**Background**

An operator that supplies field crews in hill country builds and maintains its own aircraft. Roads between depot and sites take hours. It needs a fixed-wing multirotor cargo drone that rises and lands vertically from small clearings and cruises on wings.

**Goals**

- Carry 32 kg, including a 600 × 400 × 200 mm crate.
- Fly 30 km one way within 15 minutes, including two minutes of hover, and land with 20% charge left, in air up to 35 °C.
- Hold at least 25% more thrust than weight at full load.
- Two people load and unload it without tools or steps, each lifting no more than 25 kg.
- A damaged drive unit can be exchanged at the depot with hand tools.

**Constraints**

- Twenty aircraft a year. Aim for a build cost of €60,000 each, with tooling spread over the first year.
- Take-off mass no more than 160 kg, the rating of the landing platforms.
- Ready to fly, it stands in a bay 4.0 m × 2.5 m under a 2.1 m beam.
- It survives a 3 g landing with a quarter of the load sideways, without lasting deformation. Flight loads also reach 3 g.
- It stands empty and untied in a 10 m/s wind.
- The depot's chargers serve 100 V batteries.
- It works in rain and dust, from grass and gravel.
- A stop command from the ground cuts power to every rotor. No single fault in the shared electronics may stop a rotor in flight.

# The design

**What the brief turns into**

I take 108 kg empty, so 140 kg at take-off. Hover needs 140 × 9.81 / 4 = 343 N from each of four rotors. A 3 g landing puts 1,030 N along each leg and 257 N across it.

**Rising on rotors, cruising on wings, in a 4 m bay**

1. *The whole aircraft tips over.* Separate lift rotors and a pusher would add a fifth drive and leave four idle rotors in the airstream. A tail-sitter uses the same four for both jobs.

2. *Two wings.* The chord is 460 mm and each wing is 2.4 m long, about 2.2 m² together. At 160 km/h that needs a lift coefficient of 0.51. One wing of the same chord and area would be 4.8 m long and miss the bay. Two pylons, 420 mm either side of centre, close the wings into a box.

3. *A 1,200 mm gap.* It also spaces the feet. A 10 m/s wind on about 4.2 m² gives 310 N at 1.1 m height, or 340 N m. The empty weight resists with 108 × 9.81 × 0.6 = 636 N m.

**Thrust and steering**

4. *Direct-drive motors with 810 mm propellers.* Hover takes about 16.5 N m at 4,690 rpm; the motor is rated 19 N m, 30 peak. At the 160 kg limit it would need 18.9 N m. Full thrust is estimated at 490 N for 23 N m. Two 6004 bearings carry each rotor.

5. *Tilting motors.* Turning about the thrust axis by rotor torque alone gives roughly 4 × 6.5 = 26 N m. Tilting left and right motors oppositely by 20° gives 4 × 343 × sin 20° × 1.27 m = 596 N m, so the wings need no moving surfaces. The servo's 18 N m passes a linkage of at least 1.5:1, giving 27 N m, taken as 25 after losses, against 3.3 N m of motor weight. Two 6902 bearings sit in 10 mm cheeks. Rubber-padded stops meet 2.5° past the travel.

**Batteries at the wing tips**

6. *Each nacelle is a complete drive unit* with three 8S packs, controller, servo and contactor. In hover, 343 N of thrust less 193 N of nacelle weight leaves 150 N for the wing. With the packs in the centre it would be 232 N. The 8 mm power leads also stay short. Three packs in series make 88.8 V, 100.8 V full.

7. *Two minutes of hover heat the packs little.* 103² A² × 0.036 Ω = 380 W warms 8.4 kg by roughly 5 K even without air. Meshed inlets and open formers let air through for longer flights.

8. *Four M8 bolts, two dowels and one plug join nacelle and wing.* One dowel sits in a hole, the other in a slot, so exchange needs no fitting. A side load along the span gives 257 × 1.15 = 296 N m, or 740 N a bolt over 200 mm; direct pull and the offset of the axial load bring it to about 900 N. Across the wings, the dowels, 86 mm apart, can take the same moment at 3.4 kN each, or 3.7 kN with the axial load.

**A structure for twenty a year**

9. *Metal, plywood and formed plastic instead of moulded carbon.* Carbon needs moulds and hand lay-up. One symmetric section of tangent arcs serves wings and pylons, so all 36 plywood ribs share an outline and the 0.4 mm skins are rolled from flat blanks. This choice serves the cost aim most.

10. *Wing main spar: 50 × 1.2 mm tube, 6061-T6.* On landing, 1,030 N less 580 N of nacelle inertia, acting 0.807 m outside the pylon's outer bolts, gives 363 N m. The side load adds 207 N m at right angles, 418 N m together. The main spar takes seven eighths: 366 / 2.19 = 167 MPa, a factor of 1.65 to yield. A side load along the span turns the wing's end instead; both spars take that as a pair, 296 / 0.113 = 2.6 kN each, about 14 MPa in the main one.

11. *Boom: 40 × 40 × 1.2 mm tube, 6061-T6.* 257 N × 0.964 m = 248 N m. Across the corners, with the axial load, that is about 159 MPa, a factor of 1.7.

**Cargo that comes down to the people**

12. *A removable pod.* A fixed hold would put the crate's lower end 0.84 m up, with the crate standing on end. The pod slides 340 mm down and out of two rails, tips level and is set on the ground. Its handles are about 1.15 m high and the latch knobs 1.27 m. Inside it is 688 mm long, 550 mm between the hoops' uprights and about 227 mm high under the catch. One 16 mm pin among three of 12 mm prevents wrong fitting.

**Power and the stop command**

13. *Each contactor holds itself in from its own nacelle.* Each wing has its own flight computer, converter and fused power board, and two data buses link them. Both radios must raise their stop lines to open all contactors; either flight computer can also pass on the ground's coded stop by bus, and each nacelle board checks the code itself. Signal cables run through wings and pylons and unplug at each joint. Motor leads hang in a free loop for the tilt.

**Making**

- Wing and pylon skins, nacelle shells, battery covers and their doublers: 5052 sheet, laser-cut flat, then rolled or folded; curves run one way only.
- Wing and pylon ribs, pod floor, rear frame: laser-cut plywood. Wing and pylon stringers: sawn spruce.
- Wing and pylon spars, booms: drawn tube, sawn, and jig-drilled where screws, pins or posts cross.
- End fittings, front bulkheads, cheeks, cradles, rails: milled 7075. Joint ribs, rear bulkheads, controller cases: milled 6061. Inside corners suit the cutter.
- Root plates and pod hoops: laser-cut 6061 plate, holes finished in jigs.
- Pod shells, tail cones, fin skins: vacuum-formed ABS; the pod's sides have 3° of draft.
- Fairings, hatches, trays, formers: sintered PA12.
- Shafts, motor bases and bells, posts, latch bolts and barrels, feet: turned.
- Bought: motor cores, propellers, servos, controllers, batteries, contactors, avionics, bearings, hinges, fasteners.

**Assembly and service**

1. Thread ribs and fittings onto the spars in a jig; add stringers, then skins.
2. Build the pylons with their pod rails.
3. Build each nacelle: root plate, bulkheads, tail, tilt head, electronics, packs.
4. Bolt wings and pylons into a box, then add nacelles and fairings.
5. Build the pod round its floor, frames and hoops, and raise it into the rails; then fit latches, propellers, spinners and, last, the arming plugs.

Packs come out through a cover with four screws. They can charge in place through the arming socket.

**Check against the brief**

- Payload 32 kg: hover torque is within rating; to be tested in flight. Crate: met, 688 × 550 × 227 mm.
- 30 km in 15 minutes: to be tested. At 160 km/h cruise takes 11.3 minutes. The packs hold 7.1 kWh; after reserve and hover, 4.5 kWh allows 24 kW. At 60% efficiency that needs a lift-to-drag ratio of 4.3, or 4.7 with the parachute, since hover then takes more charge too.
- Thrust reserve 25%: 490 / 343 gives 43%, or 33% with a 10 kg parachute; to be tested on a stand. A 25% surplus takes 20.6 N m, or 22.1 with the parachute, above the motor's continuous 19, so it is for short use.
- Loading without tools or steps: missed. Neither is needed, since the pod's latches work by hand and the lid's catch has a wing knob where a plain one would take a key. But each bearer must hold the pod with one hand while the other works a latch; to be tried. Each rail's slot must get a ledge that carries the pod, latch parked, until both bearers lift it off with both hands, and the latch must move from under the pin to above it, to hold the pod down; the slot's path has to be worked out. The loaded pod is estimated at 42 kg, 21 kg each; to be weighed.
- Drive unit exchange: met, four bolts and a plug.
- Mass: 140 kg estimated, or 150 kg with the parachute that it still needs; to be weighed.
- Bay: met. 3.35 m wide; with motors fully tilted, about 2.06 m deep and 1.86 m high.
- Landing and flight at 3 g: to be tested. Spar and boom have margin; with the parachute in the centre the spar's moment grows to 478 N m and its factor falls to 1.44. The 1 mm nacelle shell is estimated near 1.2 to yield, or 1.1 with the parachute. The battery cover round its screws would have 1.1, or 1.03 with the parachute, in one layer of sheet; its doublers bring about twice that. The skins see about 18 MPa of shear and may wrinkle between stringers. Before release, the shell's stress and whether the skins spring back have to be calculated in detail, and either made thicker if it falls short.
- Wind: met by calculation, factor 1.9.
- 100 V: met, 100.8 V full.
- Rain, dust and 35 °C: to be tested. The pod's lid leaves seams of 1 and 2 mm at its ends: a sponge strip on the nose's edge fills the front one, and a rubber lip on the lid laps the rear one. Along the sides lid and tub meet without a seal; a sealing strip must be added there.
- Grass and gravel: not shown. Each 36 mm foot pad presses with 343 N / 1,018 mm² = 0.34 MPa standing, and 1.0 MPa in a 3 g landing. How far it sinks into wet ground, and how wide the pad must be, has to be worked out.
- Stop command: to be tested. One converter feeds both command radios, so the telemetry radios in the lower wing pass on the coded stop too.
- Single faults: to be tested, with shorts in the trunks and power boards, where both buses run side by side. Counted one at a time, no radio or stop line opens the contactors alone, and with one converter or computer lost the other wing's still flies. A flight computer free to open the contactors by bus could stop every rotor with one false command. I keep that path because a stop would otherwise fail with one radio. So the nacelle boards open by bus only on a coded command from the ground, which they check themselves and which the computers can pass on but not make up; one working radio and one computer are then enough. A false speed order could halt the rotors just as well, so each flight computer has two processors that check each other and fall silent at a fault.
- Cost: not costed; parts, labour and tooling over the first twenty have yet to be priced against €60,000 each. Rolled skins, the shared rib and formed plastic serve it.

Two trade-offs need a safeguard. A fault inside one nacelle still stops its rotor, and three can't hold a hover. The aircraft needs a ballistic parachute; its place, what it hangs from and how it is fired have to be worked out. I allow it 10 kg. The flight manual must keep everybody away from wherever the aircraft hovers too low for it to open. In one layer of sheet, the battery cover would yield in a 3 g landing from about 154 kg, only 3% above the 150 kg that this makes, so it has a second one round its screws. Full thrust draws about 195 A through a 175 A fuse, so it is for short peaks; the controllers must be set to cut the current back before the fuse can blow.

The model that follows has neither the parachute, nor the rails' ledges with their moved latches, nor the sealing strip along the lid's sides. All three hold up its release.

design.py (build123d, millimetres) builds the pieces and their assembly, and ends with product, the parts list, where each made piece names the folder of its shop programs. Its other words: bodies: what moves as one, the first standing still; joins: how the copies of a body hold; joints: a tree, each at 0 in the pose drawn; stops: copies that meet at the end of a range; loops: pins that close a linkage; springs: their two ends; cables: drawn only; order: each copy with the way it comes from, and how far; show: about six seconds of the product at work; yearly: how many are made in a year; spec: the ratings, loads, sizes and flows of such a product; drives: what moves each axis; tools: tool points with their payload; balances: it walks, flies, swims or balances; tolerances: datums, sizes and fits that matter, by piece. Part 1 of 5:

FILE: design.py
"""Tail-sitting biplane quadrotor cargo drone, 32 kg payload, in its cruise attitude.

X runs along the booms toward the propellers, Y along the span, Z from the lower wing to the upper one.
"""
import math
from collections import namedtuple
from functools import cache

from build123d import *


# ---------------------------------------------------------------- layout
LENGTH = 1830
SPAN = 2540  # between rotor axes
GAP = 1200  # between wings
PROP_R = 405
CENTRE_Z = GAP / 2 + PROP_R
PYLON_Y = 420
BOND, BEDDING = 0.1, 0.15  # glue lines: in joints, and on formed sheet
PRESS, SLIP = 0.02, 0.025  # interference of tilt bearings and dowels; play of seats that take retaining compound

# ---------------------------------------------------------------- wings and pylons: one symmetric section, 15% thick
LEADING_X = 1335
FOIL = [(12, 54), (70, 20), (370, 16), (1250, 8)]  # radius and turn of each arc from the nose; a straight follows
SKIN_T = 0.4
# The cut edges of skins, nacelle shells, battery covers and their doublers are brushed to R0.2 by hand before painting; they are drawn square
STRIP, STRIP_X, PYLON_STRIPS = 6, (955, 1025, 1098, 1178), 2  # the stringers' section and places; a pylon has the rear ones
EDGE_L, TAIL_STRIP_X = 1160, (886, 901)  # the strips that join both skins at nose and trailing edge
MAIN_X, MAIN_D = 1198, 50
REAR_X, REAR_D = 1085, 30
SPAR_WALL, LIGHT_WALL = 1.2, 0.8  # the wings' main spars; all others
RIB_T, RIB_NOSE, RIB_RIM = 3, 1328, 6
END_RIB_T = 12  # the rib at each end fitting leads the spars' torque into the skins
RIB_WINDOWS = [(965, 1015), (1034, 1063), (1106, 1169), (1232, 1312)]
UPPER_SPLIT, LOWER_SPLIT = 600, 480  # centre panel to outer panel
BAY_RIB, OUTER_BAYS, PYLON_BAYS = 160, 3, 5
JOINT_RIB_T, JOINT_RIB_X, JOINT_RIB_STEP, JOINT_RIB_TAP = 15, (1042, 1258), -2, 17
JOINT_RIB_WEB, JOINT_RIB_WALL, JOINT_RIB_WINDOW, JOINT_RIB_CORNER = 1.5, 2, (1122, 1166, 16), 4.5  # the cables' window: from, to, half height
SHOE_X, SHOE_HALF, SHOE_END, SHOE_BEVEL = (1008, 1300), 52, 27, 16
SHOE_H, SHOE_FLANGE, SHOE_SEAT = 36, 3, 7  # the spars stop on their seats
SHOE_BAYS, SHOE_END_WALLS = range(1000, 1301, 50), (23, 28)
SHOE_WALL, SHOE_LEDGE = 2, 1.5  # walls, gussets, sockets and the least floor over the saddle; the seats' width
SHOE_BOLT_X, SHOE_BOLT_Y, SHOE_DOWEL_X = (1050, 1250), 43, 1150
SHOE_DOWEL_FIT, SHOE_DOWEL_SLOT = 8.03, 9  # one dowel has a hole and the other a slot toward it, so that any nacelle fits any wing tip
SHOE_PIN_Z = 22
SHOE_CORNER = 6.5
SADDLE, SADDLE_PLAY = 35, 0.03  # wing chord plane to the pylon shoe's datum; room for the paint
HARNESS_X, SKIN_PORT, PYLON_PORT = 1144, 18, 32  # the harness and its holes
LINK_BOX, LINK_BOX_Z = (55, 20, 25), 510  # where a pylon's harness plugs into the wing's

# ---------------------------------------------------------------- nacelle: +Z is its outer edge, hand 1 has +Y outboard
NAC_W, NAC_D, NAC_R, NAC_T = 140, 130, 12, 1
NAC_X = (1004, 1388)
HATCH_W, HATCH_LIP, HATCH_TAB, HATCH_T = 112, 16, 96, 1.5
DOUBLER_L, DOUBLER_EDGE = 40, 6  # the battery cover's second layer of sheet, and how far its screws are from its end
REAR_BULK_T, FRONT_BULK_T, BULK_RIM, BULK_WEB = 20, 12, 2, 2
GRID, GRID_BOSS, GRID_R = 24, 8, 4.5  # the ribs widen to bosses for the rim's screws
REAR_RIB, FRONT_RIB, RIM_TAP, COVER_TAP = 4, 2.5, 11, 17
EAR_L, EAR_T, EAR_HALF, EAR_SCREWS, SHELF_SCREW_Y = 20, 12, 44, (-28, 0, 28), 53
ROOT_T, ROOT_BAR, ROOT_BOSS, ROOT_HUB = 12, 9, 17, 27  # bars between bosses for bolts and dowels, and a hub for the harness socket
ROOT_EAR = 60  # at the front bolts two ears reach into the shell's corners, so that its thin wall isn't bent
ROOT_TAP = 12  # two M5 screws hold the rear bulkhead to the root plate's end, in line with the wing's bolts
PACK_L, PACK_W, PACK_H, PACK_Z, PACK_PLAY = 109, 107, 110, -5.5, 1.5
PACK_GRIP, PACK_BAR = (60, 50, 18), (14, 4)  # the recess that faces the hatch, and the handle across it
DIVIDER_RIM, DIVIDER_BAR, DIVIDER_GROOVE = 3.5, 20, 13
PAD, PAD_AT, COVER_PAD, COVER_PAD_Y = (20, 16, 20), (28, 25), (10, 5), 40  # sponge of 40 kPa, squeezed by 28% and 30%: 80 N shuts the cover
PACK_PLUG, PACK_PLUG_X, PACK_EAR = (32, 26), -38, (12, 5)  # body; from the pack's middle; its ears' width and thickness
PACK_PINS, PACK_PIN_L = [(-8, -4, 8), (8, -4, 8), (0, 7, 6)], 12  # x, y, diameter: two poles, and the monitor's contacts, which key it
INLET_D, INLETS = 18, [(s * 38.5, z) for s in (1, -1) for z in (0, -44)]  # cooling air passes the packs, the rear bulkhead and both formers, and leaves by the tail cone's vents
LEAD_Y, LEAD_Z = 43, 54  # battery leads over the packs
GROMMET = {4: 6.5, 6: 9, 8: 11}  # lead: hole
CONE_T = 1.2
CONE_DRAFT = 2.6  # on the narrow faces
CONE_ROWS = [(454, 42.6, 46, 10), (564, 64, 66, 11), (674, 90, 88, 12), (784, 114, 109, 12), (894, 133, 124, 12), (1004, 140, 130, 12)]  # x, width, depth, corner
VENT_X, VENT_D = 680, 25
FORMERS, FORMER_T, FORMER_SPOKE = (730, 955), 10, 8
BOOM, BOOM_R, BOOM_WALL, BOOM_X = 40, 8, 1.2, (100, 1020)
SOCKET_L, SOCKET_WALL = 40, 3  # the rear bulkhead's boss round the boom
FIN_ROWS = [(20, 452, 22), (45, 412, 22), (292, 284, 12)]  # height, leading edge, thickness
FIN_TRAIL, FIN_T = 140, 1.2
FIN_PIN_X, FIN_PIN_D, FIN_PIN_L, FIN_SCREW_X = 265, 10, 150, 345
FIN_INSERT = (5, 8)
WEB_T, WEB_CHORD = 3, 0.3  # the spar between middle and tip rib, where the section is thickest
STAB_ROWS = [(20, 390, 22), (320, 292, 14)]  # span, leading edge, thickness
STAB_TRAIL = 143
FIN_RIBS = [(20, 8, 180, 356), (118, 5, 180, 350), (287, 5, 170, 280)]  # height, thickness, from, to
STAB_RIBS = [(20, 5, 180, 380), (80, 5, 180, 360), (315, 5, 170, 288)]
STAB_PIN_X, STAB_PIN_D, STAB_PIN_L = (235, 320), 8, 180
FOOT_D, FOOT_PAD, FOOT_DISC, FOOT_ROD, FOOT_THREAD = 36, 10, 4, 14, 20
FOOT_NUT, FOOT_SCREWED = (21, 7), 32  # across flats and thickness; length of the rod's thread
COLLAR_D, COLLAR_X, COLLAR_SPIGOT, COLLAR_BORE = 50, 58, 25, 34
PLUG_X, LIGHT_X, GNSS_X, VANE_X, STUB_X = 1220, 1020, 1085, 940, 577

# ---------------------------------------------------------------- tilt head
PIVOT_X, TILT = 1590, 20
CHEEK_T, CHEEK_WEB, CHEEK_R, CHEEK_ROOT, CHEEK_WAIST = 10, 2, 22, 62, (1490, 48)
CHEEK_RIM, CHEEK_BOSS, CHEEK_CORNER = 3, 4, 4.5  # round the pockets; round bearing, pin and screws
CHEEK_SLOPE = 19  # where the waist runs into the nose
TILT_BEARING = (15, 28, 7)  # 6902-2RS
SHIM_T, SHIM_PLAY, SHAFT_COLLAR = 0.5, 0.1, 19
CHEEK_DOWEL, CHEEK_DOWELS = (5, 20), (-14, 14)  # they bring both bearings into line
CRADLE_T, CRADLE_HALF, LUG_T, LUG_HALF = 8, 42, 13, 15
CROSS_PIN_D = 5  # pressed through lug and shaft, which are reamed together and stay a pair
SERVO_X, SERVO_Z, SERVO_BODY, SERVO_AXIS_X = 1458, -20, (88, 32, 92), 1436
SERVO_SCREW = (49, 9)
LEVER_Y, LEVER_T = 77, 10
HORN_ARM, HORN_L, HORN_LEAN = 30, 60, 15  # square to the rod at mid travel: 1.5 to 1.8 of leverage over the whole tilt
CRANK_PIN = (-18, 42)  # from the pivot
DRIVE_D, DRIVE_FLATS = 14, 11  # two flats on servo output and tilt shaft
PINCH_Y, PINCH_LUG, PINCH_SLIT = -16, (20, 23), 3.5  # crank and horn are clamped on the flats: the screw's place, the lug's width and reach
STOP_PIN_D, STOP_PIN_L = 6, 24
STOP_R, STOP_ANGLE, STOP_TAIL, STOP_PAD = 30, 163.5, 205.5, 10  # meets 2.5 deg beyond the commanded travel
ROD_END, ROD_BALL, ROD_THREAD = 30, 9, 10
SHELF_T, SHELF_END, GUARD_W, GUARD_H = 4, 1542, 64, 68
CONTACTOR_X, CONTACTOR, FUSE_X = 1456, (88, 58, 56), 1522
CASE_X, CASE_W, CASE_H, CASE_R, CASE_WALL, CASE_TOP = (1120, 1360), 120, 35, 9, 2, 2
CASE_TAB, CASE_BOSS, CASE_PORT_Z, CASE_EDGE = (14, 38, 5), 9, 16, 2
FLOOR_WINDOW = ((1162, 1346), 46)  # in the case's floor, where the shell closes it: from, to, half width
CASE_FLOOR, CASE_RIM, GASKET = 1, 1.25, (5, 1.5)  # the tabs stand on the floor, so that the rim squeezes the gasket by 17%
PHASE_X, HALL_X, SUPPLY_X, AUX_X, SIGNAL_X, SERVO_PORT_X = (1322, 1309, 1296), 1284, (1300, 1320), 1280, (1161, 1176, 1191), 1230
MOTOR_LEADS, MOTOR_LEAD_Z = [(13, 6), (0, 6), (-13, 6), (-25, 4)], -50  # place and size where they enter the motor
HOLDER_SCREW_Y, HOLDER_FOOT = 6.5, -56
ESC_X, ESC, ESC_SCREW = 1295, (104, 84, 24), (40, 48)
NODE_X, NODE, NODE_SCREW, TRUNK_PLUG = 1171, (70, 92), (30, 41), (10, 25, 13)
CONTROL_PLUG_Y, SERVO_PLUG_Y, HEADER_PEG = 4, -14, (3, 4.6, 2.35)  # Micro-Fit headers on the board's edge; their pegs' size, setback and half pitch
BOARD_T = 1.6

# ---------------------------------------------------------------- motor and propeller, along their own Z from the motor's back
MOTOR_X, MOTOR_D, MOTOR_L = 1630, 146, 66
BASE_T, PILOT_D, PILOT_L, MOTOR_PCD = 14, 50, 3, 80
TUBE_D, TUBE_L = 56, 56
ROTOR_BEARING = (20, 42, 12)  # 6004-2RS
WAVE_WASHER, WAVES, WAVE_SEAT = (41.6, 36, 0.6), 4, 2  # under the front 6004's outer ring: it preloads the pair before that ring's retaining compound sets
SHAFT_HOLLOW = (12, 68)  # the rotor shaft is drilled from under the clamp plate
STACK, STATOR_D, TEETH, POLES, AIR_GAP = (22, 50), 128, 24, 28, 0.6
MAGNET_T = 2.5  # the steel ring behind the magnets closes their flux
BELL_START, BELL_BORE, BELL_FLOOR, HUB_D, HUB_TOP = 15.5, 142, 60, 62, 82
PROP_T, PROP_PCD, PROP_PILOT, PROP_PITCH = 30, 42, 16, 560
BLADE = [(26, 30, 15), (65, 52, 12), (115, 66, 9), (185, 68, 7), (260, 57, 5.5), (330, 43, 4), (380, 28, 3), (PROP_R, 12, 2)]  # radius, chord, thickness
CLAMP_T, SPINNER_D, SPINNER_T = 5, 70, 1.6

# ---------------------------------------------------------------- pod
POD_HALF, POD_H, POD_R, POD_T, POD_DRAFT = 305, 138, 22, 1.5, 3
POD_TAIL, POD_STRAIGHT = 373, (820, 1540)
POD_NOSE = [(800, 10), (240, 25), (104, 52)]  # radius and turn of each arc toward the tip
POD_FACET_X, POD_FACET = 1590, 43
TAIL_SEAM, LID_X = 525, (830, 1526)
LID_GAP, LID_SLANT = 2, (28, 100)  # the rear seam runs so far forward over so much of the sides, so that the skirts swing clear of the deck
FRONT_FRAME, REAR_FRAME, FRAME_RIM = (1523, 1538), (826, 835), 20.5
FRAME_WINDOW, FRAME_PITCH = 180, 191  # the front frame's three windows
HOOP_T, HOOP_RIM, FLOOR_T, FLOOR_HALF, FLOOR_TABS = 10, 15, 4, 265, (-224, 224)
NOSE_SCREW_X, NOSE_SCREW_Z = 1531, (45, 90)
POD_PIN_X, POD_PIN_Z, POD_PIN_D, POD_PIN_SEAT, POD_PIN_SHANK = (1020, 1280), -24, 12, 299, 22
KEY_PIN_D = 16  # the right rear pin, so that the pod fits one way only
PIN_BOSS, BOSS_FORK = (20, 24, 24), 22  # holds a pin and straddles the hoop
HANDLE, HANDLE_Z = (290, 22, 9), -85  # on the pod's sides, between the pylons
RAIL_Y, RAIL_T, RAIL_X, RAIL_HALF, RAIL_SLOT, RAIL_PLAY = 312, 22, (980, 1293), 11, 18, 1.5
RAIL_MOUTH, RAIL_BELL = (24, 13), (36, 15)  # length and half width of the slot's lead-in, and of the rail round it
POST_D, POST_HEAD = 14, 24
POST_BLOCK, POST_SEATS, POST_SLEEVE = (24, 4), {MAIN_X: 30.5, REAR_X: 24}, 18  # a ring's width and wall; its flats, from the spar's axis
LATCH_D, LATCH_TRAVEL, LATCH_TOWER, LATCH_SEAT, LATCH_SPRING = 8, 21, (-49, 16), 1, 45
LATCH_REST, LATCH_NOTCH, LATCH_BLADE = 19, 1, 8  # pulled and turned a quarter, the knob's blade rests in a notch on the barrel
SENSOR_LEAD_Z = 110
HINGE_Y, HINGE, HINGE_T, HINGE_PITCH, HINGE_KNUCKLE, LID_OPEN = 170, 60, 5, 36, 12, 100
HINGE_BLOCK, STRINGER, BOW_T, BOW_RIM = (20, 12), 10, 5, (16, 22)  # they lead the hinges' friction into frame and lid
CATCH_X, CATCH_D = 857, 16
LID_LIP = (10, 1.5)  # the rubber over the rear seam: its reach to either side of the lid's edge, and its thickness
CATCH_SLOT, CATCH_RAMP = (56, 10), (3, 20, 2.5)  # in the rear frame; the ramp that draws the lid down: from, to, rise
RADAR, RADAR_X, RADAR_Z = (180, 46), 1678, 32
RADAR_UNIT, SENSOR_BOX, SENSOR_BOX_Z = (120, 36, 22), (30, 210, 40), 60
POD_PACK, POD_PACK_Z = (20, 210, 38), 5
CAMERA_Y, CAMERA_Z = 66, 16
WINDOW, WINDOW_AT = (135, 130), (1422, 160)

# ---------------------------------------------------------------- avionics, in the wing's frame: +Y outward, Z along the span
TRAY_X, TRAY_HALF, TRAY_FLOOR, TRAY_WALL = (1103, 1172), 128, -22, 3
BAY_X, BAY_HALF = (1107, 1168), 108
COVER_X, COVER_RISE, COVER_SEAT, COVER_SCREW_X, COVER_SCREW_Z = (1092, 1188), 8, 37.5, (1113, 1162), 118
UNIT_X, UNIT_Z, POWER_BOARD, POWER_SCREW, POWER_Y = 1126, 76, (56, 72), (23, 31), -14
BLISTER_Z, BLISTER_SEAM, BLISTER_T, BLISTER_SOLE = 430, 1122, 1.6, 2.5
BLISTER_ROWS = [(935, 132, 44, 14), (1029, 150, 57, 20), (1123, 150, 62, 22), (1217, 120, 56, 22), (1311, 50, 19, 14)]  # x, width, height, corner
BLISTER_TIP, BLISTER_TIP_R = 1306, 50  # the nose is rounded off in plan where it is still 1.4 thick
RADIO_X, RADIO_Y, RADIO = 1062, 49, (80, 16, 80)
FAIRING_POST_Z, FAIRING_POST_Y, FAIRING_SEAT = 52, 44, 49  # the rear half's two screws
AERIAL_Y, AERIAL_PITCH, AERIAL_L = 27, 88, 180
WHIP_Z, WHIP_X, WHIP_Y = 450, (890, 1010), 20
BEACON_X, TEARDROP_X, TEARDROP_Z = 975, (981, 1165), 830
PITOT_D, PITOT_X, PITOT_BASE, PITOT_TIP = 14, (1270, 1716), (1305, 1401), 1812
PITOT_LIP, PITOT_LIP_FLARE = 12, 12  # half width and flare of the lips that lap the wing: their flanks keep a land of 1.5
PITOT_WALL, PITOT_RIB_T = 1.5, 20

# ---------------------------------------------------------------- sizes that follow
TIP_Y = (SPAN - NAC_W) / 2
IN_W, IN_D = NAC_W / 2 - NAC_T, NAC_D / 2 - NAC_T
BAY = (NAC_X[0] + REAR_BULK_T, NAC_X[1] - FRONT_BULK_T)
BULK_X = (NAC_X[0] + REAR_BULK_T / 2, NAC_X[1] - FRONT_BULK_T / 2)
ROOT_FACE, ROOT_HALF = IN_W - BOND, IN_D - BOND
ROOT_SCREW_Y = ROOT_FACE - ROOT_T / 2
PACK_X = (BAY[0] + PACK_L / 2 + PACK_PLAY, BAY[1] - 1.5 * PACK_L - 2 * PACK_PLAY, BAY[1] - PACK_L / 2 - PACK_PLAY)
DIVIDER_X = (PACK_X[0] + PACK_L / 2 + PACK_PLAY, PACK_X[1] - PACK_L / 2 - PACK_PLAY)
CHEEK_Y = NAC_W / 2 - CHEEK_T
EAR_X = NAC_X[1] + EAR_L / 2
SHELF_Z = EAR_HALF + SHELF_T
ROD_Y = LEVER_Y + LEVER_T + 1.6 + ROD_BALL / 2
HORN_PIN = (SERVO_AXIS_X - HORN_ARM * math.sin(math.radians(HORN_LEAN)), SERVO_Z + HORN_ARM * math.cos(math.radians(HORN_LEAN)))
CRANK_AT = (PIVOT_X + CRANK_PIN[0], CRANK_PIN[1])
ROD_L = math.dist(HORN_PIN, CRANK_AT)
STOP_AT = (PIVOT_X + STOP_R * math.cos(math.radians(STOP_ANGLE)), STOP_R * math.sin(math.radians(STOP_ANGLE)))
PROP_TOP = HUB_TOP + PROP_T
LATCH_X, LATCH_Y = POD_PIN_X[1] - (POD_PIN_D + LATCH_D) / 2 - 0.3, RAIL_Y + RAIL_T / 2
FLOOR_Z = -POD_H + POD_T + BOND + HOOP_RIM
CATCH_GRIP = POD_T + BOND + FRAME_RIM
WING_END, PYLON_END = TIP_Y - SHOE_H - RIB_T, GAP / 2 - SADDLE - SHOE_H - RIB_T  # the last ribs

# ================================================================ helpers
X, Y, Z = Vector(1, 0, 0), Vector(0, 1, 0), Vector(0, 0, 1)
BOTH = (1, -1)
FLIP = Rot(180, 0, 0)
UP = (Align.CENTER, Align.CENTER, Align.MIN)
DOWN = (Align.CENTER, Align.CENTER, Align.MAX)
PITCH = {3: 0.5, 4: 0.7, 5: 0.8, 6: 1, 8: 1.25, 14: 2, 16: 1}
Bore = namedtuple("Bore", "kind d depth at along pitch", defaults=[None])  # kind: drill, pilot (blind), flat, ream, tap (blind) or tap through


def sin(a):
    return math.sin(math.radians(a))


def cos(a):
    return math.cos(math.radians(a))


def tan(a):
    return math.tan(math.radians(a))


def mean(pair):
    return (pair[0] + pair[1]) / 2


def extent(pair):
    return pair[1] - pair[0]


def at(point, axis, x=None):
    """The place whose Z is axis."""
    return Plane(point, x_dir=x, z_dir=axis).location


def corners(a, b):
    return [(s * a, t * b) for s in BOTH for t in BOTH]


def circle_of(pcd, count=4, start=45):
    return [(pcd / 2 * cos(start + 360 * k / count), pcd / 2 * sin(start + 360 * k / count)) for k in range(count)]


def block(xs, ys, zs, mode=Mode.ADD):
    """A box between limits, in the open builder."""
    with Locations((mean(xs), mean(ys), mean(zs))):
        Box(abs(extent(xs)), abs(extent(ys)), abs(extent(zs)), mode=mode)


def rod(d, start, along, length, mode=Mode.ADD):
    """A cylinder from a point, in the open builder."""
    with Locations(at(start, along)):
        Cylinder(d / 2, length, align=UP, mode=mode)


def band(xs, ys=(-500, 500), mode=Mode.ADD):
    """A rectangle between limits, in the open sketch."""
    with Locations((mean(xs), mean(ys))):
        Rectangle(abs(extent(xs)), abs(extent(ys)), mode=mode)


def disc(d, *points, mode=Mode.ADD):
    with Locations(*points):
        Circle(d / 2, mode=mode)


def cut_bores(bores):
    """Drills a table of holes in the open builder; a blind thread gets its core hole three pitches deeper."""
    for b in bores:
        lead = 3 if b.kind != "flat" else 0.01
        rod(b.d, Vector(b.at) - Vector(b.along) * lead, b.along, b.depth + lead, Mode.SUBTRACT)
        if b.kind == "tap":
            rod(round(b.d - PITCH[b.d], 1), b.at, b.along, b.depth + 3 * PITCH[b.d], Mode.SUBTRACT)
        if b.kind == "pilot":
            with Locations(at(Vector(b.at) + Vector(b.along) * b.depth, b.along)):
                Cone(b.d / 2, 0, 0.3 * b.d, align=UP, mode=Mode.SUBTRACT)


def lead_in(d, point, along, size=0.5):
    """Chamfers the mouth of a bore, in the open builder."""
    with Locations(at(point, along)):
        Cone(d / 2 + size, d / 2 - 0.1, size + 0.1, align=UP, mode=Mode.SUBTRACT)


def section(points):
    """The half section (radius, z) of a round piece."""
    with BuildSketch(Plane.XZ) as sketch:
        with BuildLine():
            Polyline(*points, close=True)
        make_face()
    return sketch.sketch


def rounded(sketch, radius):
    """The sketch with its sharp corners rounded."""
    faces = []
    for face in sketch.faces():
        edges = face.outer_wire().order_edges()
        sharp = [b @ 0 for a, b in zip(edges, edges[1:] + edges[:1]) if (a % 1).get_angle(b % 0) > 8]
        faces.append(face.fillet_2d(radius, [v for v in face.vertices() if any((Vector(v) - p).length < 1e-4 for p in sharp)]))
    return Sketch(faces)


def inside(sketch, by):
    """Each face of the sketch, drawn in all round."""
    return Sketch([Face(face.outer_wire().offset_2d(-by)) for face in sketch.faces()])


def cleared(sketch, radius):
    """What a cutter of that radius clears of each face of the sketch."""
    return inside(inside(sketch, radius), -radius)


def arcs(start, slope, steps, inset=0.0, way=-1):
    """Tangent arcs that crown over from a slope, each as three points, and the slope at their end."""
    (x, y), out = start, []
    for r, turn in steps:
        cx, cy = x + way * r * sin(slope), y - r * cos(slope)
        out.append([(cx - way * (r - inset) * sin(a), cy + (r - inset) * cos(a)) for a in (slope, slope - turn / 2, slope - turn)])
        slope -= turn
        x, y = cx - way * r * sin(slope), cy + r * cos(slope)
    return out, slope


def foil_line(inset=0.0):
    """The arcs of one side of the aerofoil, and where its straight meets the chord."""
    bows, slope = arcs((LEADING_X, 0), 90, FOIL, inset)
    x, y = bows[-1][-1]
    return bows, (x + y / tan(slope), 0)


@cache
def foil(inset=0.0):
    bows, tail = foil_line(inset)
    with BuildSketch() as sketch:
        with BuildLine():
            for bow in bows:
                ThreePointArc(*bow)
            Line(bows[-1][-1], tail)
            mirror(about=Plane.XZ)
        make_face()
    return sketch.sketch


def foil_half(x):
    """Half the aerofoil's thickness at x."""
    return max(v.Y for v in (foil().faces()[0] & Edge.make_line((x, 0), (x, 99))).vertices())


@cache
def wing_solid(inset):
    with BuildPart() as wing:
        extrude(foil(inset), amount=SPAN / 2, dir=Z, both=True)
    return wing.part


def handed(part, hand, about=Plane.XZ):
    if hand > 0:
        return part
    with BuildPart() as other:
        add(part)
        mirror(about=about, mode=Mode.REPLACE)
    return other.part


# ================================================================ wings and pylons: X along the chord, Y through the section, Z along the span
def skin_tail():
    """Inner and outer corner of a skin's trailing edge."""
    x, slope = foil_line(SKIN_T)[1][0], sum(turn for _, turn in FOIL) - 90
    return (x, 0), (x - SKIN_T * sin(slope), SKIN_T * cos(slope))


def skin(plan):
    """One side of a panel, trimmed to its plan (x, z)."""
    with BuildPart() as sheet:
        with BuildSketch():
            with BuildLine():
                for inset, tail in zip((SKIN_T, 0), skin_tail()):
                    bows = foil_line(inset)[0]
                    for bow in bows:
                        ThreePointArc(*bow)
                    Line(bows[-1][-1], tail)
                Line(*skin_tail())
                Line((LEADING_X, 0), (LEADING_X - SKIN_T, 0))
            make_face()
        extrude(amount=SPAN / 2, dir=Z, both=True)
        extrude(Plane.XZ * plan, amount=60, dir=Y, both=True, mode=Mode.INTERSECT)
    return sheet.part


CHORD = (860, LEADING_X + 5)
NOTCH = (SHOE_X[0] - 0.5, SHOE_X[1] + 0.5)
SHOE_BOLTS = [(x, s * SHOE_BOLT_Y) for x in SHOE_BOLT_X for s in BOTH]
COVER_SCREWS = [(x, s * COVER_SCREW_Z) for x in COVER_SCREW_X for s in BOTH]
SLEEVE_HOLE = POST_SLEEVE + 0.5
SLEEVE_BORES = [Bore("drill", SLEEVE_HOLE, 2, (MAIN_X, foil_half(MAIN_X), 0), -Y)]  # it lies across two rolled arcs


def outer_plan(split):
    with BuildSketch() as plan:
        band(CHORD, (split + 0.2, TIP_Y - 0.5))
        band(NOTCH, (TIP_Y - SHOE_H - 0.3, TIP_Y), Mode.SUBTRACT)
    return plan.sketch


def centre_plan(upper, outward):
    split = UPPER_SPLIT if upper else LOWER_SPLIT
    with BuildSketch() as plan:
        band(CHORD, (-split + 0.2, split - 0.2))
        if upper:
            band((LEADING_X - 4, CHORD[1]), (-PITOT_D / 2 - 1, PITOT_D / 2 + 1), Mode.SUBTRACT)  # air-data boom
        if outward:
            with Locations((mean(BAY_X), 0)):
                RectangleRounded(extent(BAY_X), 2 * BAY_HALF, 6, mode=Mode.SUBTRACT)
            disc(4.5, *COVER_SCREWS, mode=Mode.SUBTRACT)
            leads = [(HARNESS_X, s * BLISTER_Z) for s in BOTH] + [(BEACON_X + 25, 0)] if upper else [(WHIP_X[1] - 25, s * WHIP_Z) for s in BOTH]
            disc(SKIN_PORT, *leads, mode=Mode.SUBTRACT)
        else:
            disc(9, *[(x, s * PYLON_Y + y) for x, y in SHOE_BOLTS for s in BOTH], mode=Mode.SUBTRACT)
            disc(PYLON_PORT, *[(HARNESS_X - 6, s * PYLON_Y) for s in BOTH], mode=Mode.SUBTRACT)
    return plan.sketch


def pylon_plan(inner):
    with BuildSketch() as plan:
        band(CHORD, (-GAP / 2 + 8, GAP / 2 - 8))
        for s in BOTH:
            add(Pos(0, s * GAP / 2) * foil(-0.8), mode=Mode.SUBTRACT)
            band(NOTCH, (s * (GAP / 2 - SADDLE - SHOE_H - 0.3), s * GAP / 2), Mode.SUBTRACT)
        disc(SLEEVE_HOLE, (REAR_X, 0), mode=Mode.SUBTRACT)
        if inner:
            disc(8, *[(HARNESS_X, s * SENSOR_LEAD_Z) for s in BOTH], mode=Mode.SUBTRACT)  # latch sensor's lead
        else:
            disc(SKIN_PORT, *[(HARNESS_X, s * LINK_BOX_Z) for s in BOTH], mode=Mode.SUBTRACT)  # under the link boxes
    return plan.sketch


def make_outer_skin(split, hand):
    return handed(skin(outer_plan(split)), hand)


def make_centre_skin(upper, outward):
    return skin(centre_plan(upper, outward))


def make_pylon_skin(inner):
    with BuildPart() as sheet:
        add(skin(pylon_plan(inner)))
        cut_bores(SLEEVE_BORES if inner else [])
    return sheet.part


WING_SPAR, PYLON_SPAR = TIP_Y - SHOE_SEAT, GAP / 2 - SADDLE - SHOE_SEAT


def spar_bores(d, half, pylon):
    pins = [Bore("drill", 6.6, d, (0, d / 2, s * (half + SHOE_SEAT - SHOE_PIN_Z)), -Y) for s in BOTH] if d == MAIN_D else []
    return pins + ([Bore("drill", POST_D + 0.25, d, (0, d / 2, 0), -Y)] if pylon else [])


def make_spar(d, wall, half, pylon=False):
    with BuildPart() as spar:
        Cylinder(d / 2, 2 * half)
        Cylinder(d / 2 - wall, 2 * half, mode=Mode.SUBTRACT)
        cut_bores(spar_bores(d, half, pylon))
    return spar.part


def windows(spans, radius):
    """Lightening holes that leave a rib its rim."""
    with BuildSketch() as holes:
        for span in spans:
            band(span)
        add(foil(RIB_RIM), mode=Mode.INTERSECT)
    return rounded(holes.sketch, radius)


def strip_place(x, side):
    """Where a stringer's middle lies under the skin; its Y is square to the skin."""
    slope = math.degrees(math.atan((foil_half(x + 1) - foil_half(x - 1)) / 2))
    return Pos(x, side * foil_half(x)) * Rot(0, 0, side * slope) * Pos(0, -side * (SKIN_T + BOND + STRIP / 2))


def make_rib(thick=RIB_T):
    with BuildPart() as rib:
        with BuildSketch():
            add(foil(SKIN_T + BOND))
            band((TAIL_STRIP_X[1] + 2 * BOND, RIB_NOSE), mode=Mode.INTERSECT)
            add(windows(RIB_WINDOWS, 4), mode=Mode.SUBTRACT)
            disc(MAIN_D + 2 * BOND, (MAIN_X, 0), mode=Mode.SUBTRACT)
            disc(REAR_D + 2 * BOND, (REAR_X, 0), mode=Mode.SUBTRACT)
            with Locations(*[strip_place(x, s) * Pos(0, s) for x in STRIP_X for s in BOTH]):
                Rectangle(STRIP + 2 * BOND, STRIP + 2 + 2 * BOND, mode=Mode.SUBTRACT)
        extrude(amount=thick / 2, both=True)
    return rib.part


def make_strip(half):
    with BuildPart() as strip:
        Box(STRIP, STRIP, 2 * half)
    return strip.part


NOSE_R, NOSE_TURN = FOIL[0][0] - SKIN_T - BOND, FOIL[0][1]


def make_nose_strip():
    """Laps both skins from inside; its origin is the centre of the nose's arc."""
    with BuildPart() as strip:
        with BuildSketch():
            Circle(NOSE_R)
            Circle(NOSE_R - SKIN_T, mode=Mode.SUBTRACT)
            Polygon((0, 0), *[(2 * NOSE_R * cos(a), 2 * NOSE_R * sin(a)) for a in (-NOSE_TURN, 0, NOSE_TURN)], align=None, mode=Mode.INTERSECT)
        extrude(amount=EDGE_L / 2, both=True)
    return strip.part


def tail_strip_section():
    slope = sum(turn for _, turn in FOIL) - 90
    side = [(x, round(foil_half(x) - (SKIN_T + BOND) / cos(slope), 2)) for x in TAIL_STRIP_X]
    return [(x, -y) for x, y in side] + side[::-1]


def make_tail_strip():
    with BuildPart() as strip:
        with BuildSketch():
            Polygon(*tail_strip_section(), align=None)
        extrude(amount=EDGE_L / 2, both=True)
    return strip.part


def post_block_bores(x):
    return [Bore("drill", POST_D + 0.25, 2 * POST_SEATS[x], (0, POST_SEATS[x], 0), -Y)]


def make_post_block(x, d):
    """Bonded round a pylon's spar, it gives the pod's post two seats and bridges the spar's cross hole."""
    wide, wall = POST_BLOCK
    with BuildPart() as ring:
        with BuildSketch() as plan:
            Circle(d / 2 + wall)
            Rectangle(POST_SLEEVE + 4, 2 * POST_SEATS[x])
            fillet([v for v in plan.vertices() if abs(Vector(v).length - d / 2 - wall) < 0.01 and abs(v.Y) > 1], 4.5)
            Circle(d / 2 + BOND, mode=Mode.SUBTRACT)
        extrude(amount=wide / 2, both=True)
        cut_bores(post_block_bores(x))
    return ring.part


SPARS = ((MAIN_X, MAIN_D), (REAR_X, REAR_D))
LOW_POST, HIGH_POST = [Vector(x, SKIN_T + BOND - foil_half(x), 0) for x in SHOE_BOLT_X]
JOINT_RIB_BORES = [Bore("tap through", 8, JOINT_RIB_STEP - LOW_POST.Y, LOW_POST, Y), Bore("tap", 8, JOINT_RIB_TAP, HIGH_POST, Y)]


def make_joint_rib():
    """A thin web inside a rim, with a ring round each spar and a post for each of the pylon's bolts."""
    wall, (x0, x1, half) = JOINT_RIB_WALL, JOINT_RIB_WINDOW
    with BuildPart() as rib:
        with BuildSketch() as plan:
            band(JOINT_RIB_X, (-MAIN_D, JOINT_RIB_STEP))
            band((REAR_X, MAIN_X))
            for x, d in SPARS:
                disc(d + 4 * wall, (x, 0))
            fillet([v for v in plan.vertices() if JOINT_RIB_X[0] < v.X < JOINT_RIB_X[1] and JOINT_RIB_STEP - 1 < v.Y < MAIN_D], JOINT_RIB_CORNER)
            add(foil(SKIN_T + BOND), mode=Mode.INTERSECT)
            with Locations(*[strip_place(x, s) * Pos(0, s * STRIP / 2) for x in STRIP_X[2:] for s in BOTH]):
                RectangleRounded(STRIP + 3, 2 * STRIP + 3, 3.2, mode=Mode.SUBTRACT)
            with Locations(((x0 + x1) / 2, 0)):
                RectangleRounded(x1 - x0, 2 * half, JOINT_RIB_CORNER, mode=Mode.SUBTRACT)
            for x, d in SPARS:
                disc(d + 2 * BOND, (x, 0), mode=Mode.SUBTRACT)
        extrude(amount=JOINT_RIB_T / 2, both=True)
        with BuildSketch(mode=Mode.PRIVATE) as room:
            band(RIB_WINDOWS[2])
            band((MAIN_X + MAIN_D / 3, 2 * SHOE_BOLT_X[1] - JOINT_RIB_X[1]), (-MAIN_D, JOINT_RIB_STEP - wall))
            add(foil(SKIN_T + BOND + wall), mode=Mode.INTERSECT)
            disc(MAIN_D + 2 * BOND + 2 * wall, (MAIN_X, 0), mode=Mode.SUBTRACT)
        extrude(Pos(0, 0, JOINT_RIB_T / 2) * cleared(room.sketch, JOINT_RIB_CORNER), amount=JOINT_RIB_T - JOINT_RIB_WEB, dir=-Z, mode=Mode.SUBTRACT)
        cut_bores(JOINT_RIB_BORES)
    return rib.part


def shoe_side(x):
    return max(round(foil_half(x)) - 1, SHOE_END_WALLS[x > MAIN_X])


SHOE_SIDE = shoe_side(MAIN_X)
SHOE_DOWEL_BORE = Bore("ream", SHOE_DOWEL_FIT, SHOE_FLANGE, (SHOE_DOWEL_X, SHOE_BOLT_Y, 0), Z)


def shoe_floor(x, saddle):
    """The floor of the bay at x; on a pylon the floors step down with the saddle."""
    crest = min(max(MAIN_X, x - SHOE_BAYS.step / 2), x + SHOE_BAYS.step / 2)
    return math.ceil(2 * foil_half(crest)) / 2 - SADDLE + SHOE_WALL if saddle else SHOE_FLANGE


def shoe_bores(saddle):
    deep = lambda x: shoe_floor(x, saddle) + (SADDLE - shoe_side(x) if saddle else 0)
    return ([Bore("drill", 9, deep(x), (x, y, shoe_floor(x, saddle)), -Z) for x, y in SHOE_BOLTS]
            + [Bore("drill", 6.6, 12, (MAIN_X, SHOE_SIDE, SHOE_PIN_Z), -Y), Bore("tap through", 6, 12, (MAIN_X, -SHOE_SIDE, SHOE_PIN_Z), Y)])


def shoe_hollows():
    """All that lies between the fitting's walls and its two sockets."""
    with BuildSketch() as room:
        for x in SHOE_BAYS:
            band((x - SHOE_BAYS.step / 2, x + SHOE_BAYS.step / 2), (SHOE_WALL - shoe_side(x), shoe_side(x) - SHOE_WALL))
        band((SHOE_X[0] + SHOE_WALL, SHOE_X[1] - SHOE_WALL), mode=Mode.INTERSECT)
        add(foil(), mode=Mode.INTERSECT)
        for x, d in SPARS:
            disc(d + 2 * BOND + 2 * SHOE_WALL, (x, 0), mode=Mode.SUBTRACT)
            band((x - SHOE_WALL / 2, x + SHOE_WALL / 2), mode=Mode.SUBTRACT)
    return cleared(room.sketch, SHOE_CORNER)


def dowel_slot():
    with BuildSketch() as slot:
        with Locations((SHOE_DOWEL_X, -SHOE_BOLT_Y)):
            SlotOverall(SHOE_DOWEL_SLOT, SHOE_DOWEL_FIT, rotation=90)
    return slot.sketch


def make_shoe(saddle):
    """The gusseted end fitting of a wing (flat under) or of a pylon (saddled on the wing)."""
    (x0, x1), low = SHOE_X, -SADDLE if saddle else 0
    with BuildPart() as shoe:
        with BuildSketch(Plane.XY.offset(low)) as plan:
            side = [(x1, SHOE_END), (x1 - SHOE_BEVEL - 6, SHOE_HALF), (x0 + SHOE_BEVEL, SHOE_HALF), (x0, SHOE_END)]
            Polygon(*side, *[(x, -y) for x, y in side[::-1]], align=None)
            fillet(plan.vertices(), 3)
            add(shoe_hollows(), mode=Mode.SUBTRACT)
        extrude(amount=SHOE_H - low)
        for x in SHOE_BAYS:
            with BuildSketch(Plane.XY.offset(shoe_floor(x, saddle))):
                with Locations(*[(x, s * (shoe_side(x) + SHOE_HALF / 2)) for s in BOTH]):
                    RectangleRounded(SHOE_BAYS.step - SHOE_WALL, SHOE_HALF, SHOE_CORNER)
            extrude(amount=SHOE_H - low, mode=Mode.SUBTRACT)
        for x, d in SPARS:
            rod(d + 2 * BOND, (x, 0, SHOE_SEAT), Z, SHOE_H, Mode.SUBTRACT)
            rod(d - 2 * SHOE_LEDGE, (x, 0, low), Z, SHOE_H - low, Mode.SUBTRACT)
            lead_in(d + 2 * BOND, (x, 0, SHOE_H), -Z)
        if saddle:
            add(Pos(0, 0, -SADDLE) * Rot(90, 0, 0) * wing_solid(-SADDLE_PLAY), mode=Mode.SUBTRACT)
        else:
            cut_bores([SHOE_DOWEL_BORE])
            extrude(dowel_slot(), amount=SHOE_FLANGE, dir=Z, mode=Mode.SUBTRACT)
        cut_bores(shoe_bores(saddle))
    return shoe.part


# ================================================================ nacelle
CASE_SCREWS = [(x, s * 10) for x in (CASE_X[0] - CASE_TAB[0] / 2, CASE_X[1] + CASE_TAB[0] / 2) for s in BOTH]
PLUG_SCREWS = [(PLUG_X + s * 26, 0) for s in BOTH]
PLUG_BODY, PLUG_PLAY = (36, 18), 0.3
CLINCH_HOLE = 5.4
PACK_SCREWS = [(x + PACK_PLUG_X, s * GRID) for x in PACK_X for s in BOTH]
DIVIDER_SCREWS = [(mean(DIVIDER_X), s * GRID) for s in BOTH]


def shell_holes():
    """Round holes (x, across, d) of the outer edge, the outboard side and the inboard side."""
    bulkheads = [(x, s * GRID, 4.5) for x in BULK_X for s in BOTH]
    top = bulkheads + [(x, y, CLINCH_HOLE) for x, y in PLUG_SCREWS] + [(x, y, 4.5) for x, y in PACK_SCREWS] + [(x, y, 3.8) for x, y in DIVIDER_SCREWS]
    outboard = bulkheads + [(x, z, CLINCH_HOLE) for x, z in CASE_SCREWS] + [(HARNESS_X, 0, GROMMET[8])]
    inboard = bulkheads[2:] + [(x, z, 9) for x, z in SHOE_BOLTS] + [(SHOE_DOWEL_X, s * SHOE_BOLT_Y, 8.6) for s in BOTH] + [(HARNESS_X, 0, 23)]
    return top, outboard, inboard


def make_nacelle_shell(hand):
    top, outboard, inboard = shell_holes()
    with BuildPart() as shell:
        with BuildSketch(Plane.YZ.offset(NAC_X[0])):
            RectangleRounded(NAC_W, NAC_D, NAC_R)
            RectangleRounded(2 * IN_W, 2 * IN_D, NAC_R - NAC_T, mode=Mode.SUBTRACT)
            band((-HATCH_W / 2, HATCH_W / 2), (-NAC_D, 0), Mode.SUBTRACT)
        extrude(amount=extent(NAC_X))
        for x, y, d in top:
            rod(d, (x, y, 0), Z, NAC_D, Mode.SUBTRACT)
        for holes, side in ((outboard, hand), (inboard, -hand)):
            for x, z, d in holes:
                rod(d, (x, 0, z), Y * side, NAC_W, Mode.SUBTRACT)
        with Locations((PLUG_X, 0, IN_D)):
            Box(PLUG_BODY[0] + 2 * PLUG_PLAY, PLUG_BODY[1] + 2 * PLUG_PLAY, 10, mode=Mode.SUBTRACT)
    return shell.part


HATCH_HALF, HATCH_FACE, HATCH_BEND = HATCH_W / 2 - 0.4, IN_D + HATCH_T, 1.6
DOUBLER_FACE = HATCH_FACE + BOND + HATCH_T

HATCH_LIP_X = (BAY[0] + 1, BAY[1] - 1)


def make_battery_cover():
    with BuildPart() as cover:
        with BuildSketch(Plane.YZ.offset(HATCH_LIP_X[0])):
            with Locations((0, 0)):
                RectangleRounded(2 * HATCH_HALF, 2 * HATCH_FACE, HATCH_BEND + HATCH_T)
                RectangleRounded(2 * (HATCH_HALF - HATCH_T), 2 * IN_D, HATCH_BEND, mode=Mode.SUBTRACT)
            band((-NAC_W, NAC_W), (HATCH_LIP - HATCH_FACE, NAC_D), Mode.SUBTRACT)
        extrude(amount=extent(HATCH_LIP_X))
        block(NAC_X, (-HATCH_TAB / 2, HATCH_TAB / 2), (-HATCH_FACE, -IN_D))
        for x in BULK_X:
            for s in BOTH:
                rod(4.5, (x, s * GRID, 0), -Z, NAC_D, Mode.SUBTRACT)
    return cover.part


def make_cover_doubler():
    """Doubles the battery cover's sheet round two screws; Z points outward, X toward the cover's middle."""
    with BuildPart() as doubler:
        with BuildSketch():
            with Locations((DOUBLER_L / 2 - DOUBLER_EDGE, 0)):
                RectangleRounded(DOUBLER_L, HATCH_TAB, 3)
            disc(4.5, (0, GRID), (0, -GRID), mode=Mode.SUBTRACT)
        extrude(amount=HATCH_T)
    return doubler.part


def rim_bores(x):
    return ([Bore("tap", 4, RIM_TAP if s > 0 else COVER_TAP, (x, a, s * (IN_D - BOND)), -s * Z) for a in (GRID, -GRID) for s in BOTH]
            + [Bore("tap", 4, RIM_TAP, (x, s * (IN_W - BOND), a), -s * Y) for a in (GRID, -GRID) for s in BOTH])


def grid_pockets(rib, centre, lands=0):
    """lands: the width of the side rims beside the corner windows, where screws pass."""
    with BuildSketch() as pockets:
        RectangleRounded(2 * (IN_W - BULK_RIM), 2 * (IN_D - BULK_RIM), NAC_R - NAC_T - BULK_RIM)
        for s in BOTH:
            band((s * GRID - rib / 2, s * GRID + rib / 2), mode=Mode.SUBTRACT)
            band((-500, 500), (s * GRID - rib / 2, s * GRID + rib / 2), Mode.SUBTRACT)
        for b in rim_bores(0):
            mouth = Vector(b.at[1:])
            SlotCenterPoint(mouth, mouth + Vector(b.along.Y, b.along.Z) * (b.depth + 2), GRID_BOSS, mode=Mode.SUBTRACT)
        if not centre:
            Rectangle(2 * GRID, 2 * GRID, mode=Mode.SUBTRACT)
        if lands:
            for y, z in corners(ROOT_SCREW_Y, SHOE_BOLT_Y):
                SlotCenterPoint((y, (z + math.copysign(GRID, z)) / 2), (y, z), lands, mode=Mode.SUBTRACT)
    return cleared(pockets.sketch, GRID_R)


REAR_BULK_BORES = rim_bores(BULK_X[0]) + [Bore("drill", 5.5, REAR_BULK_T, (BAY[0], y, z), -X) for y, z in corners(ROOT_SCREW_Y, SHOE_BOLT_Y)]  # on both sides: one piece serves both hands
FRONT_BULK_BORES = (rim_bores(BULK_X[1]) + [Bore("tap through", 5, EAR_T, (EAR_X, s * CHEEK_Y, z), -s * Y) for z in EAR_SCREWS for s in BOTH]
                    + [Bore("tap", 5, 8.5, (EAR_X, s * SHELF_SCREW_Y, EAR_HALF), -Z) for s in BOTH]
                    + [Bore("drill", GROMMET[8], BULK_WEB, (NAC_X[1], s * LEAD_Y, LEAD_Z), -X) for s in BOTH]
                    + [Bore("drill", INLET_D, BULK_WEB, (NAC_X[1], y, z), -X) for y, z in INLETS]
                    + [Bore("ream", CHEEK_DOWEL[0] - PRESS, EAR_T, (EAR_X, s * CHEEK_Y, z), -s * Y) for z in CHEEK_DOWELS for s in BOTH])


def make_rear_bulkhead():
    with BuildPart() as bulkhead:
        with BuildSketch(Plane.YZ.offset(NAC_X[0])):
            RectangleRounded(2 * (IN_W - BOND), 2 * (IN_D - BOND), NAC_R - NAC_T)
            add(grid_pockets(REAR_RIB, False, ROOT_T), mode=Mode.SUBTRACT)
            RectangleRounded(BOOM - 8, BOOM - 8, GRID_R, mode=Mode.SUBTRACT)
        extrude(amount=REAR_BULK_T)
        with BuildSketch(Plane.YZ.offset(NAC_X[0])):
            RectangleRounded(BOOM + 2 * SOCKET_WALL, BOOM + 2 * SOCKET_WALL, BOOM_R + SOCKET_WALL)
        extrude(amount=-SOCKET_L)
        with BuildSketch(Plane.YZ.offset(BOOM_X[1])):  # the boom's socket
            RectangleRounded(BOOM + 2 * BOND, BOOM + 2 * BOND, BOOM_R + 2 * BOND)
        extrude(amount=-REAR_BULK_T - SOCKET_L, mode=Mode.SUBTRACT)
        cut_bores(REAR_BULK_BORES)
    return bulkhead.part


def make_front_bulkhead():
    with BuildPart() as bulkhead:
        with BuildSketch(Plane.YZ.offset(BAY[1])):
            RectangleRounded(2 * (IN_W - BOND), 2 * (IN_D - BOND), NAC_R - NAC_T)
        extrude(amount=FRONT_BULK_T)
        extrude(Plane.YZ.offset(BAY[1]) * grid_pockets(FRONT_RIB, True), amount=FRONT_BULK_T - BULK_WEB, dir=X, mode=Mode.SUBTRACT)
        with BuildSketch(Plane.YZ.offset(NAC_X[1])):  # ears for the cheeks
            with Locations(*[(s * (CHEEK_Y - EAR_T / 2), 0) for s in BOTH]):
                Rectangle(EAR_T, 2 * EAR_HALF)
        extrude(amount=EAR_L)
        cut_bores(FRONT_BULK_BORES)
    return bulkhead.part


ROOT_BORES = ([Bore("tap through", 8, ROOT_T, (x, y, ROOT_T), -Z) for x, y in SHOE_BOLTS] + [Bore("tap through", 16, ROOT_T, (HARNESS_X, 0, ROOT_T), -Z)]
              + [Bore("ream", 7.98, ROOT_T, (SHOE_DOWEL_X, s * SHOE_BOLT_Y, ROOT_T), -Z) for s in BOTH])
ROOT_EAR_X = (SHOE_BOLT_X[1] - ROOT_EAR / 2, SHOE_BOLT_X[1] + ROOT_EAR / 2)
ROOT_END_BORES = [Bore("tap", 5, ROOT_TAP, (BAY[0] + BOND, s * SHOE_BOLT_Y, ROOT_T / 2), X) for s in BOTH]


def root_blank():
    with BuildPart() as plate:
        with BuildSketch() as plan:
            for y in (SHOE_BOLT_Y, -SHOE_BOLT_Y):
                band(SHOE_BOLT_X, (y - ROOT_BAR / 2, y + ROOT_BAR / 2))
                band((BAY[0] + BOND, SHOE_BOLT_X[0]), (y - ROOT_T / 2, y + ROOT_T / 2))
            for x in (*SHOE_BOLT_X, SHOE_DOWEL_X):
                band((x - ROOT_BAR / 2, x + ROOT_BAR / 2), (-SHOE_BOLT_Y, SHOE_BOLT_Y))
            fillet([v for v in plan.vertices() if abs(v.Y) < SHOE_BOLT_Y - ROOT_BAR / 4 and v.X > BAY[0] + 1 and abs(v.X - SHOE_BOLT_X[0]) > 1], ROOT_BAR)
            disc(ROOT_BOSS, *[(x, s * SHOE_BOLT_Y) for x in (*SHOE_BOLT_X, SHOE_DOWEL_X) for s in BOTH])
            disc(ROOT_HUB, (HARNESS_X, 0))
            for s in BOTH:
                band(ROOT_EAR_X, (s * (SHOE_BOLT_Y - ROOT_BAR / 2), s * ROOT_HALF))
        extrude(amount=ROOT_T)
    return plate.part


def make_root_plate():
    """Takes the wing's bolts, inside the inboard wall, and carries the rear bulkhead on its end."""
    with BuildPart() as plate:
        add(root_blank())
        with BuildSketch(Plane.YZ.offset(BAY[0])):  # the ears are rounded to bed in the shell's corners
            with Locations((0, ROOT_FACE)):
                RectangleRounded(2 * ROOT_HALF, 2 * ROOT_FACE, NAC_R)
        extrude(amount=extent(BAY), mode=Mode.INTERSECT)
        cut_bores(ROOT_BORES + ROOT_END_BORES)
    return plate.part


def make_pack_divider():
    """An open frame between the packs, +Y outboard: air and battery leads pass its window, and the trunk lead is laid into its groove."""
    inboard, outboard, top, low = ROOT_T + 2 * BOND - IN_W, IN_W - BOND, IN_D - BOND, HATCH_LIP + 1 - NAC_D / 2
    with BuildPart() as divider:
        with BuildSketch(Plane.YZ.offset(DIVIDER_X[0])):
            RectangleRounded(2 * outboard, 2 * top, NAC_R - NAC_T)
            RectangleRounded(2 * (outboard - DIVIDER_RIM), 2 * (top - DIVIDER_RIM), NAC_R - NAC_T - DIVIDER_RIM, mode=Mode.SUBTRACT)
            band((inboard, inboard + 2 * DIVIDER_RIM), (low, top))
            band((inboard, outboard), (low, low + 2 * DIVIDER_RIM))
            band((inboard, outboard), (-DIVIDER_BAR / 2, DIVIDER_BAR / 2))
            for _, y in DIVIDER_SCREWS:
                band((y - 4, y + 4), (top - 15, top))
            for y, inward in ((inboard, 1), (outboard, -1)):  # bridges round harness socket and trunk plug
                band((y, y + inward * 22), (-DIVIDER_BAR, DIVIDER_BAR))
            band((inboard, outboard), (low, top), Mode.INTERSECT)
            for y, inward in ((inboard, 1), (outboard, -1)):
                band((y, y + inward * 16), (-DIVIDER_BAR / 2, DIVIDER_BAR / 2), Mode.SUBTRACT)
            band((outboard - 2.5, outboard), (-15, 15), Mode.SUBTRACT)  # passes the clinch nuts on its way in
        extrude(amount=extent(DIVIDER_X))
        block((DIVIDER_X[0], DIVIDER_X[1] - DIVIDER_RIM), (-IN_W, IN_W), (-DIVIDER_GROOVE / 2, DIVIDER_GROOVE / 2), Mode.SUBTRACT)
        for x, y in DIVIDER_SCREWS:
            rod(2.8, (x, y, top), -Z, 15, Mode.SUBTRACT)
    return divider.part


def make_pack_pad():
    with BuildPart() as pad:
        with BuildSketch():
            RectangleRounded(PAD[0], PAD[1], 5)
        extrude(amount=PAD[2])
    return pad.part


def make_cover_pad():
    with BuildPart() as pad:
        with BuildSketch():
            RectangleRounded(extent(BAY) - 20, COVER_PAD[0], 3)
        extrude(amount=COVER_PAD[1])
    return pad.part


def cone_half(inset, below=0.0):
    """The tail cone on the +Y side, so far inside its skin and reaching so far past the parting."""
    with BuildPart() as cone:
        for x, w, d, r in CONE_ROWS:
            y, z = w / 2 - inset, d / 2 - inset
            with BuildSketch(Plane.YZ.offset(x)) as cut:
                Polygon((-below, -z - below * tan(CONE_DRAFT)), (y, -z + y * tan(CONE_DRAFT)), (y, z - y * tan(CONE_DRAFT)), (-below, z + below * tan(CONE_DRAFT)), align=None)
                fillet(cut.vertices().group_by(Axis.X)[-1], r - inset)
        loft()
    return cone.part


def make_tail_cone():
    """Its narrow end is bonded to the boom's sides; the slits above and below the boom drain it."""
    with BuildPart() as cone:
        add(cone_half(0))
        add(cone_half(CONE_T, 2), mode=Mode.SUBTRACT)
        block((0, NAC_X[0] - 2 * BOND), (BEDDING / 2, NAC_W), (-NAC_D, NAC_D), Mode.INTERSECT)
        rod(VENT_D, (VENT_X, 0, 0), Y, NAC_W, Mode.SUBTRACT)
    return cone.part


def make_former(x):
    with BuildPart() as former:
        add(cone_half(CONE_T + BOND))
        block((x - FORMER_T / 2, x + FORMER_T / 2), (-1, NAC_W), (-NAC_D, NAC_D), Mode.INTERSECT)
        mirror(about=Plane.XZ)
        size = former.part.bounding_box().size
        with BuildSketch(Plane.YZ.offset(x)):  # four windows for the packs' cooling air leave a rim and a hub on spokes
            RectangleRounded(size.Y - 12, size.Z - 16, 8)
            RectangleRounded(BOOM + 6, BOOM + 6, BOOM_R + 3, mode=Mode.SUBTRACT)
            Rectangle(size.Y, FORMER_SPOKE, mode=Mode.SUBTRACT)
            Rectangle(FORMER_SPOKE, size.Z, mode=Mode.SUBTRACT)
        extrude(amount=FORMER_T, both=True, mode=Mode.SUBTRACT)
        with BuildSketch(Plane.YZ.offset(x)):
            RectangleRounded(BOOM + 0.3, BOOM + 0.3, BOOM_R)
        extrude(amount=FORMER_T, both=True, mode=Mode.SUBTRACT)
    return former.part


BOOM_BORES = ([Bore("drill", FIN_PIN_D + 0.1, BOOM, (FIN_PIN_X, 0, BOOM / 2), -Z), Bore("drill", 4.5, BOOM_WALL, (FIN_SCREW_X, 0, BOOM / 2), -Z),
               Bore("drill", 8, BOOM_WALL, (FIN_SCREW_X, 0, -BOOM / 2), Z)]
              + [Bore("drill", STAB_PIN_D + 0.1, BOOM, (x, BOOM / 2, 0), -Y) for x in STAB_PIN_X])


def make_boom():
    with BuildPart() as boom:
        with BuildSketch(Plane.YZ.offset(BOOM_X[0])):
            RectangleRounded(BOOM, BOOM, BOOM_R)
            RectangleRounded(BOOM - 2 * BOOM_WALL, BOOM - 2 * BOOM_WALL, BOOM_R - BOOM_WALL, mode=Mode.SUBTRACT)
        extrude(amount=extent(BOOM_X))
        cut_bores(BOOM_BORES)
    return boom.part


def naca(lead, trail, thick, inset=0.0):
    """Points of one side of a four-digit section, nose to tail, so far inside its skin."""
    chord, out = lead - trail, []
    high = lambda u: 5 * thick * (0.2969 * u**0.5 - 0.126 * u - 0.3516 * u**2 + 0.2843 * u**3 - 0.1036 * u**4) + 0.8 * u
    for k in range(15):
        u = (1 - cos(180 * k / 14)) / 2
        slope = math.degrees(math.atan2(high(u + 1e-6) - high(u), 1e-6 * chord)) if k else 90
        out.append((lead - u * chord - inset * sin(slope) * (k < 14), high(u) - inset * cos(slope)))
    return out


def fin_half(rows, trail, inset=0.0, below=0.0):
    """One side of a fin along Z; below: how far it runs past the parting."""
    with BuildPart() as fin:
        for z, lead, thick in rows:
            points = naca(lead, trail, thick, inset)
            with BuildSketch(Plane.XY.offset(z)):
                with BuildLine():
                    Spline(*points)
                    skirt = [(trail - below / 4, -below), (points[0][0] + below / 4, -below)] if below else [(trail, 0)]
                    Polyline(points[-1], *skirt, points[0])
                make_face()
        loft(ruled=True)
    return fin.part


def make_fin_skin(rows, trail, hand):
    with BuildPart() as fin:
        add(fin_half(rows, trail))
        add(fin_half(rows, trail, FIN_T, 4), mode=Mode.SUBTRACT)
        block((0, LENGTH), (BEDDING / 2, BOOM), (rows[0][0] + BOND, rows[-1][0]), Mode.INTERSECT)
    return handed(fin.part, hand)


def fin_row(rows, z):
    """Leading edge and thickness at a height."""
    (z0, *low), (z1, *high) = next(pair for pair in zip(rows, rows[1:]) if z <= pair[1][0])
    return [a + (b - a) * (z - z0) / (z1 - z0) for a, b in zip(low, high)]


def fin_section(rows, trail, z):
    """The room between both skins at a height."""
    lead, thick = fin_row(rows, z)
    points = naca(lead, trail, thick, FIN_T + BOND)[:13]
    with BuildSketch() as room:
        with BuildLine():
            Spline(*[(x, -y) for x, y in points[:0:-1]], *points)
            Line(points[-1], (points[-1][0], -points[-1][1]))
        make_face()
    return room.sketch


def fin_rib(outline, thick, xs, pins, bores=()):
    with BuildPart() as rib:
        with BuildSketch():
            add(outline)
            band(xs, mode=Mode.INTERSECT)
            for x, d in pins:
                disc(d + 2 * BOND, (x, 0), mode=Mode.SUBTRACT)
        extrude(amount=thick, dir=Z)
        cut_bores(bores)
    return rib.part


FIN_RIB_BORES = [Bore("drill", *FIN_INSERT, (FIN_SCREW_X, 0, 0), Z)]


def make_fin_rib(n):
    """Root, middle and tip rib; the pin runs through the first two."""
    z, thick, *xs = FIN_RIBS[n]
    return fin_rib(fin_section(FIN_ROWS, FIN_TRAIL, z + thick * (n > 0)), thick, xs, [(FIN_PIN_X, FIN_PIN_D)] if n < 2 else [], FIN_RIB_BORES if n == 0 else [])


def make_side_fin_rib(n):
    z, thick, *xs = STAB_RIBS[n]
    return fin_rib(fin_section(STAB_ROWS, STAB_TRAIL, z + thick), thick, xs, [(x, STAB_PIN_D) for x in STAB_PIN_X] if n < 2 else [])


def web_ends(rows, trail, ribs):
    """Both ends of a fin's spar, as points on the inside of the +Y skin."""
    ends = [(z, *fin_row(rows, z)) for z in (ribs[1][0] + ribs[1][1] + 1, ribs[2][0] - 1)]
    return [Vector(lead - WEB_CHORD * (lead - trail), thick / 2 + 0.8 * WEB_CHORD - FIN_T - BOND, z) for z, lead, thick in ends]


def web_place(*fin):
    root, tip = [Vector(end.X, 0, end.Z) for end in web_ends(*fin)]
    return at(root, (tip - root).cross(Y), tip - root)
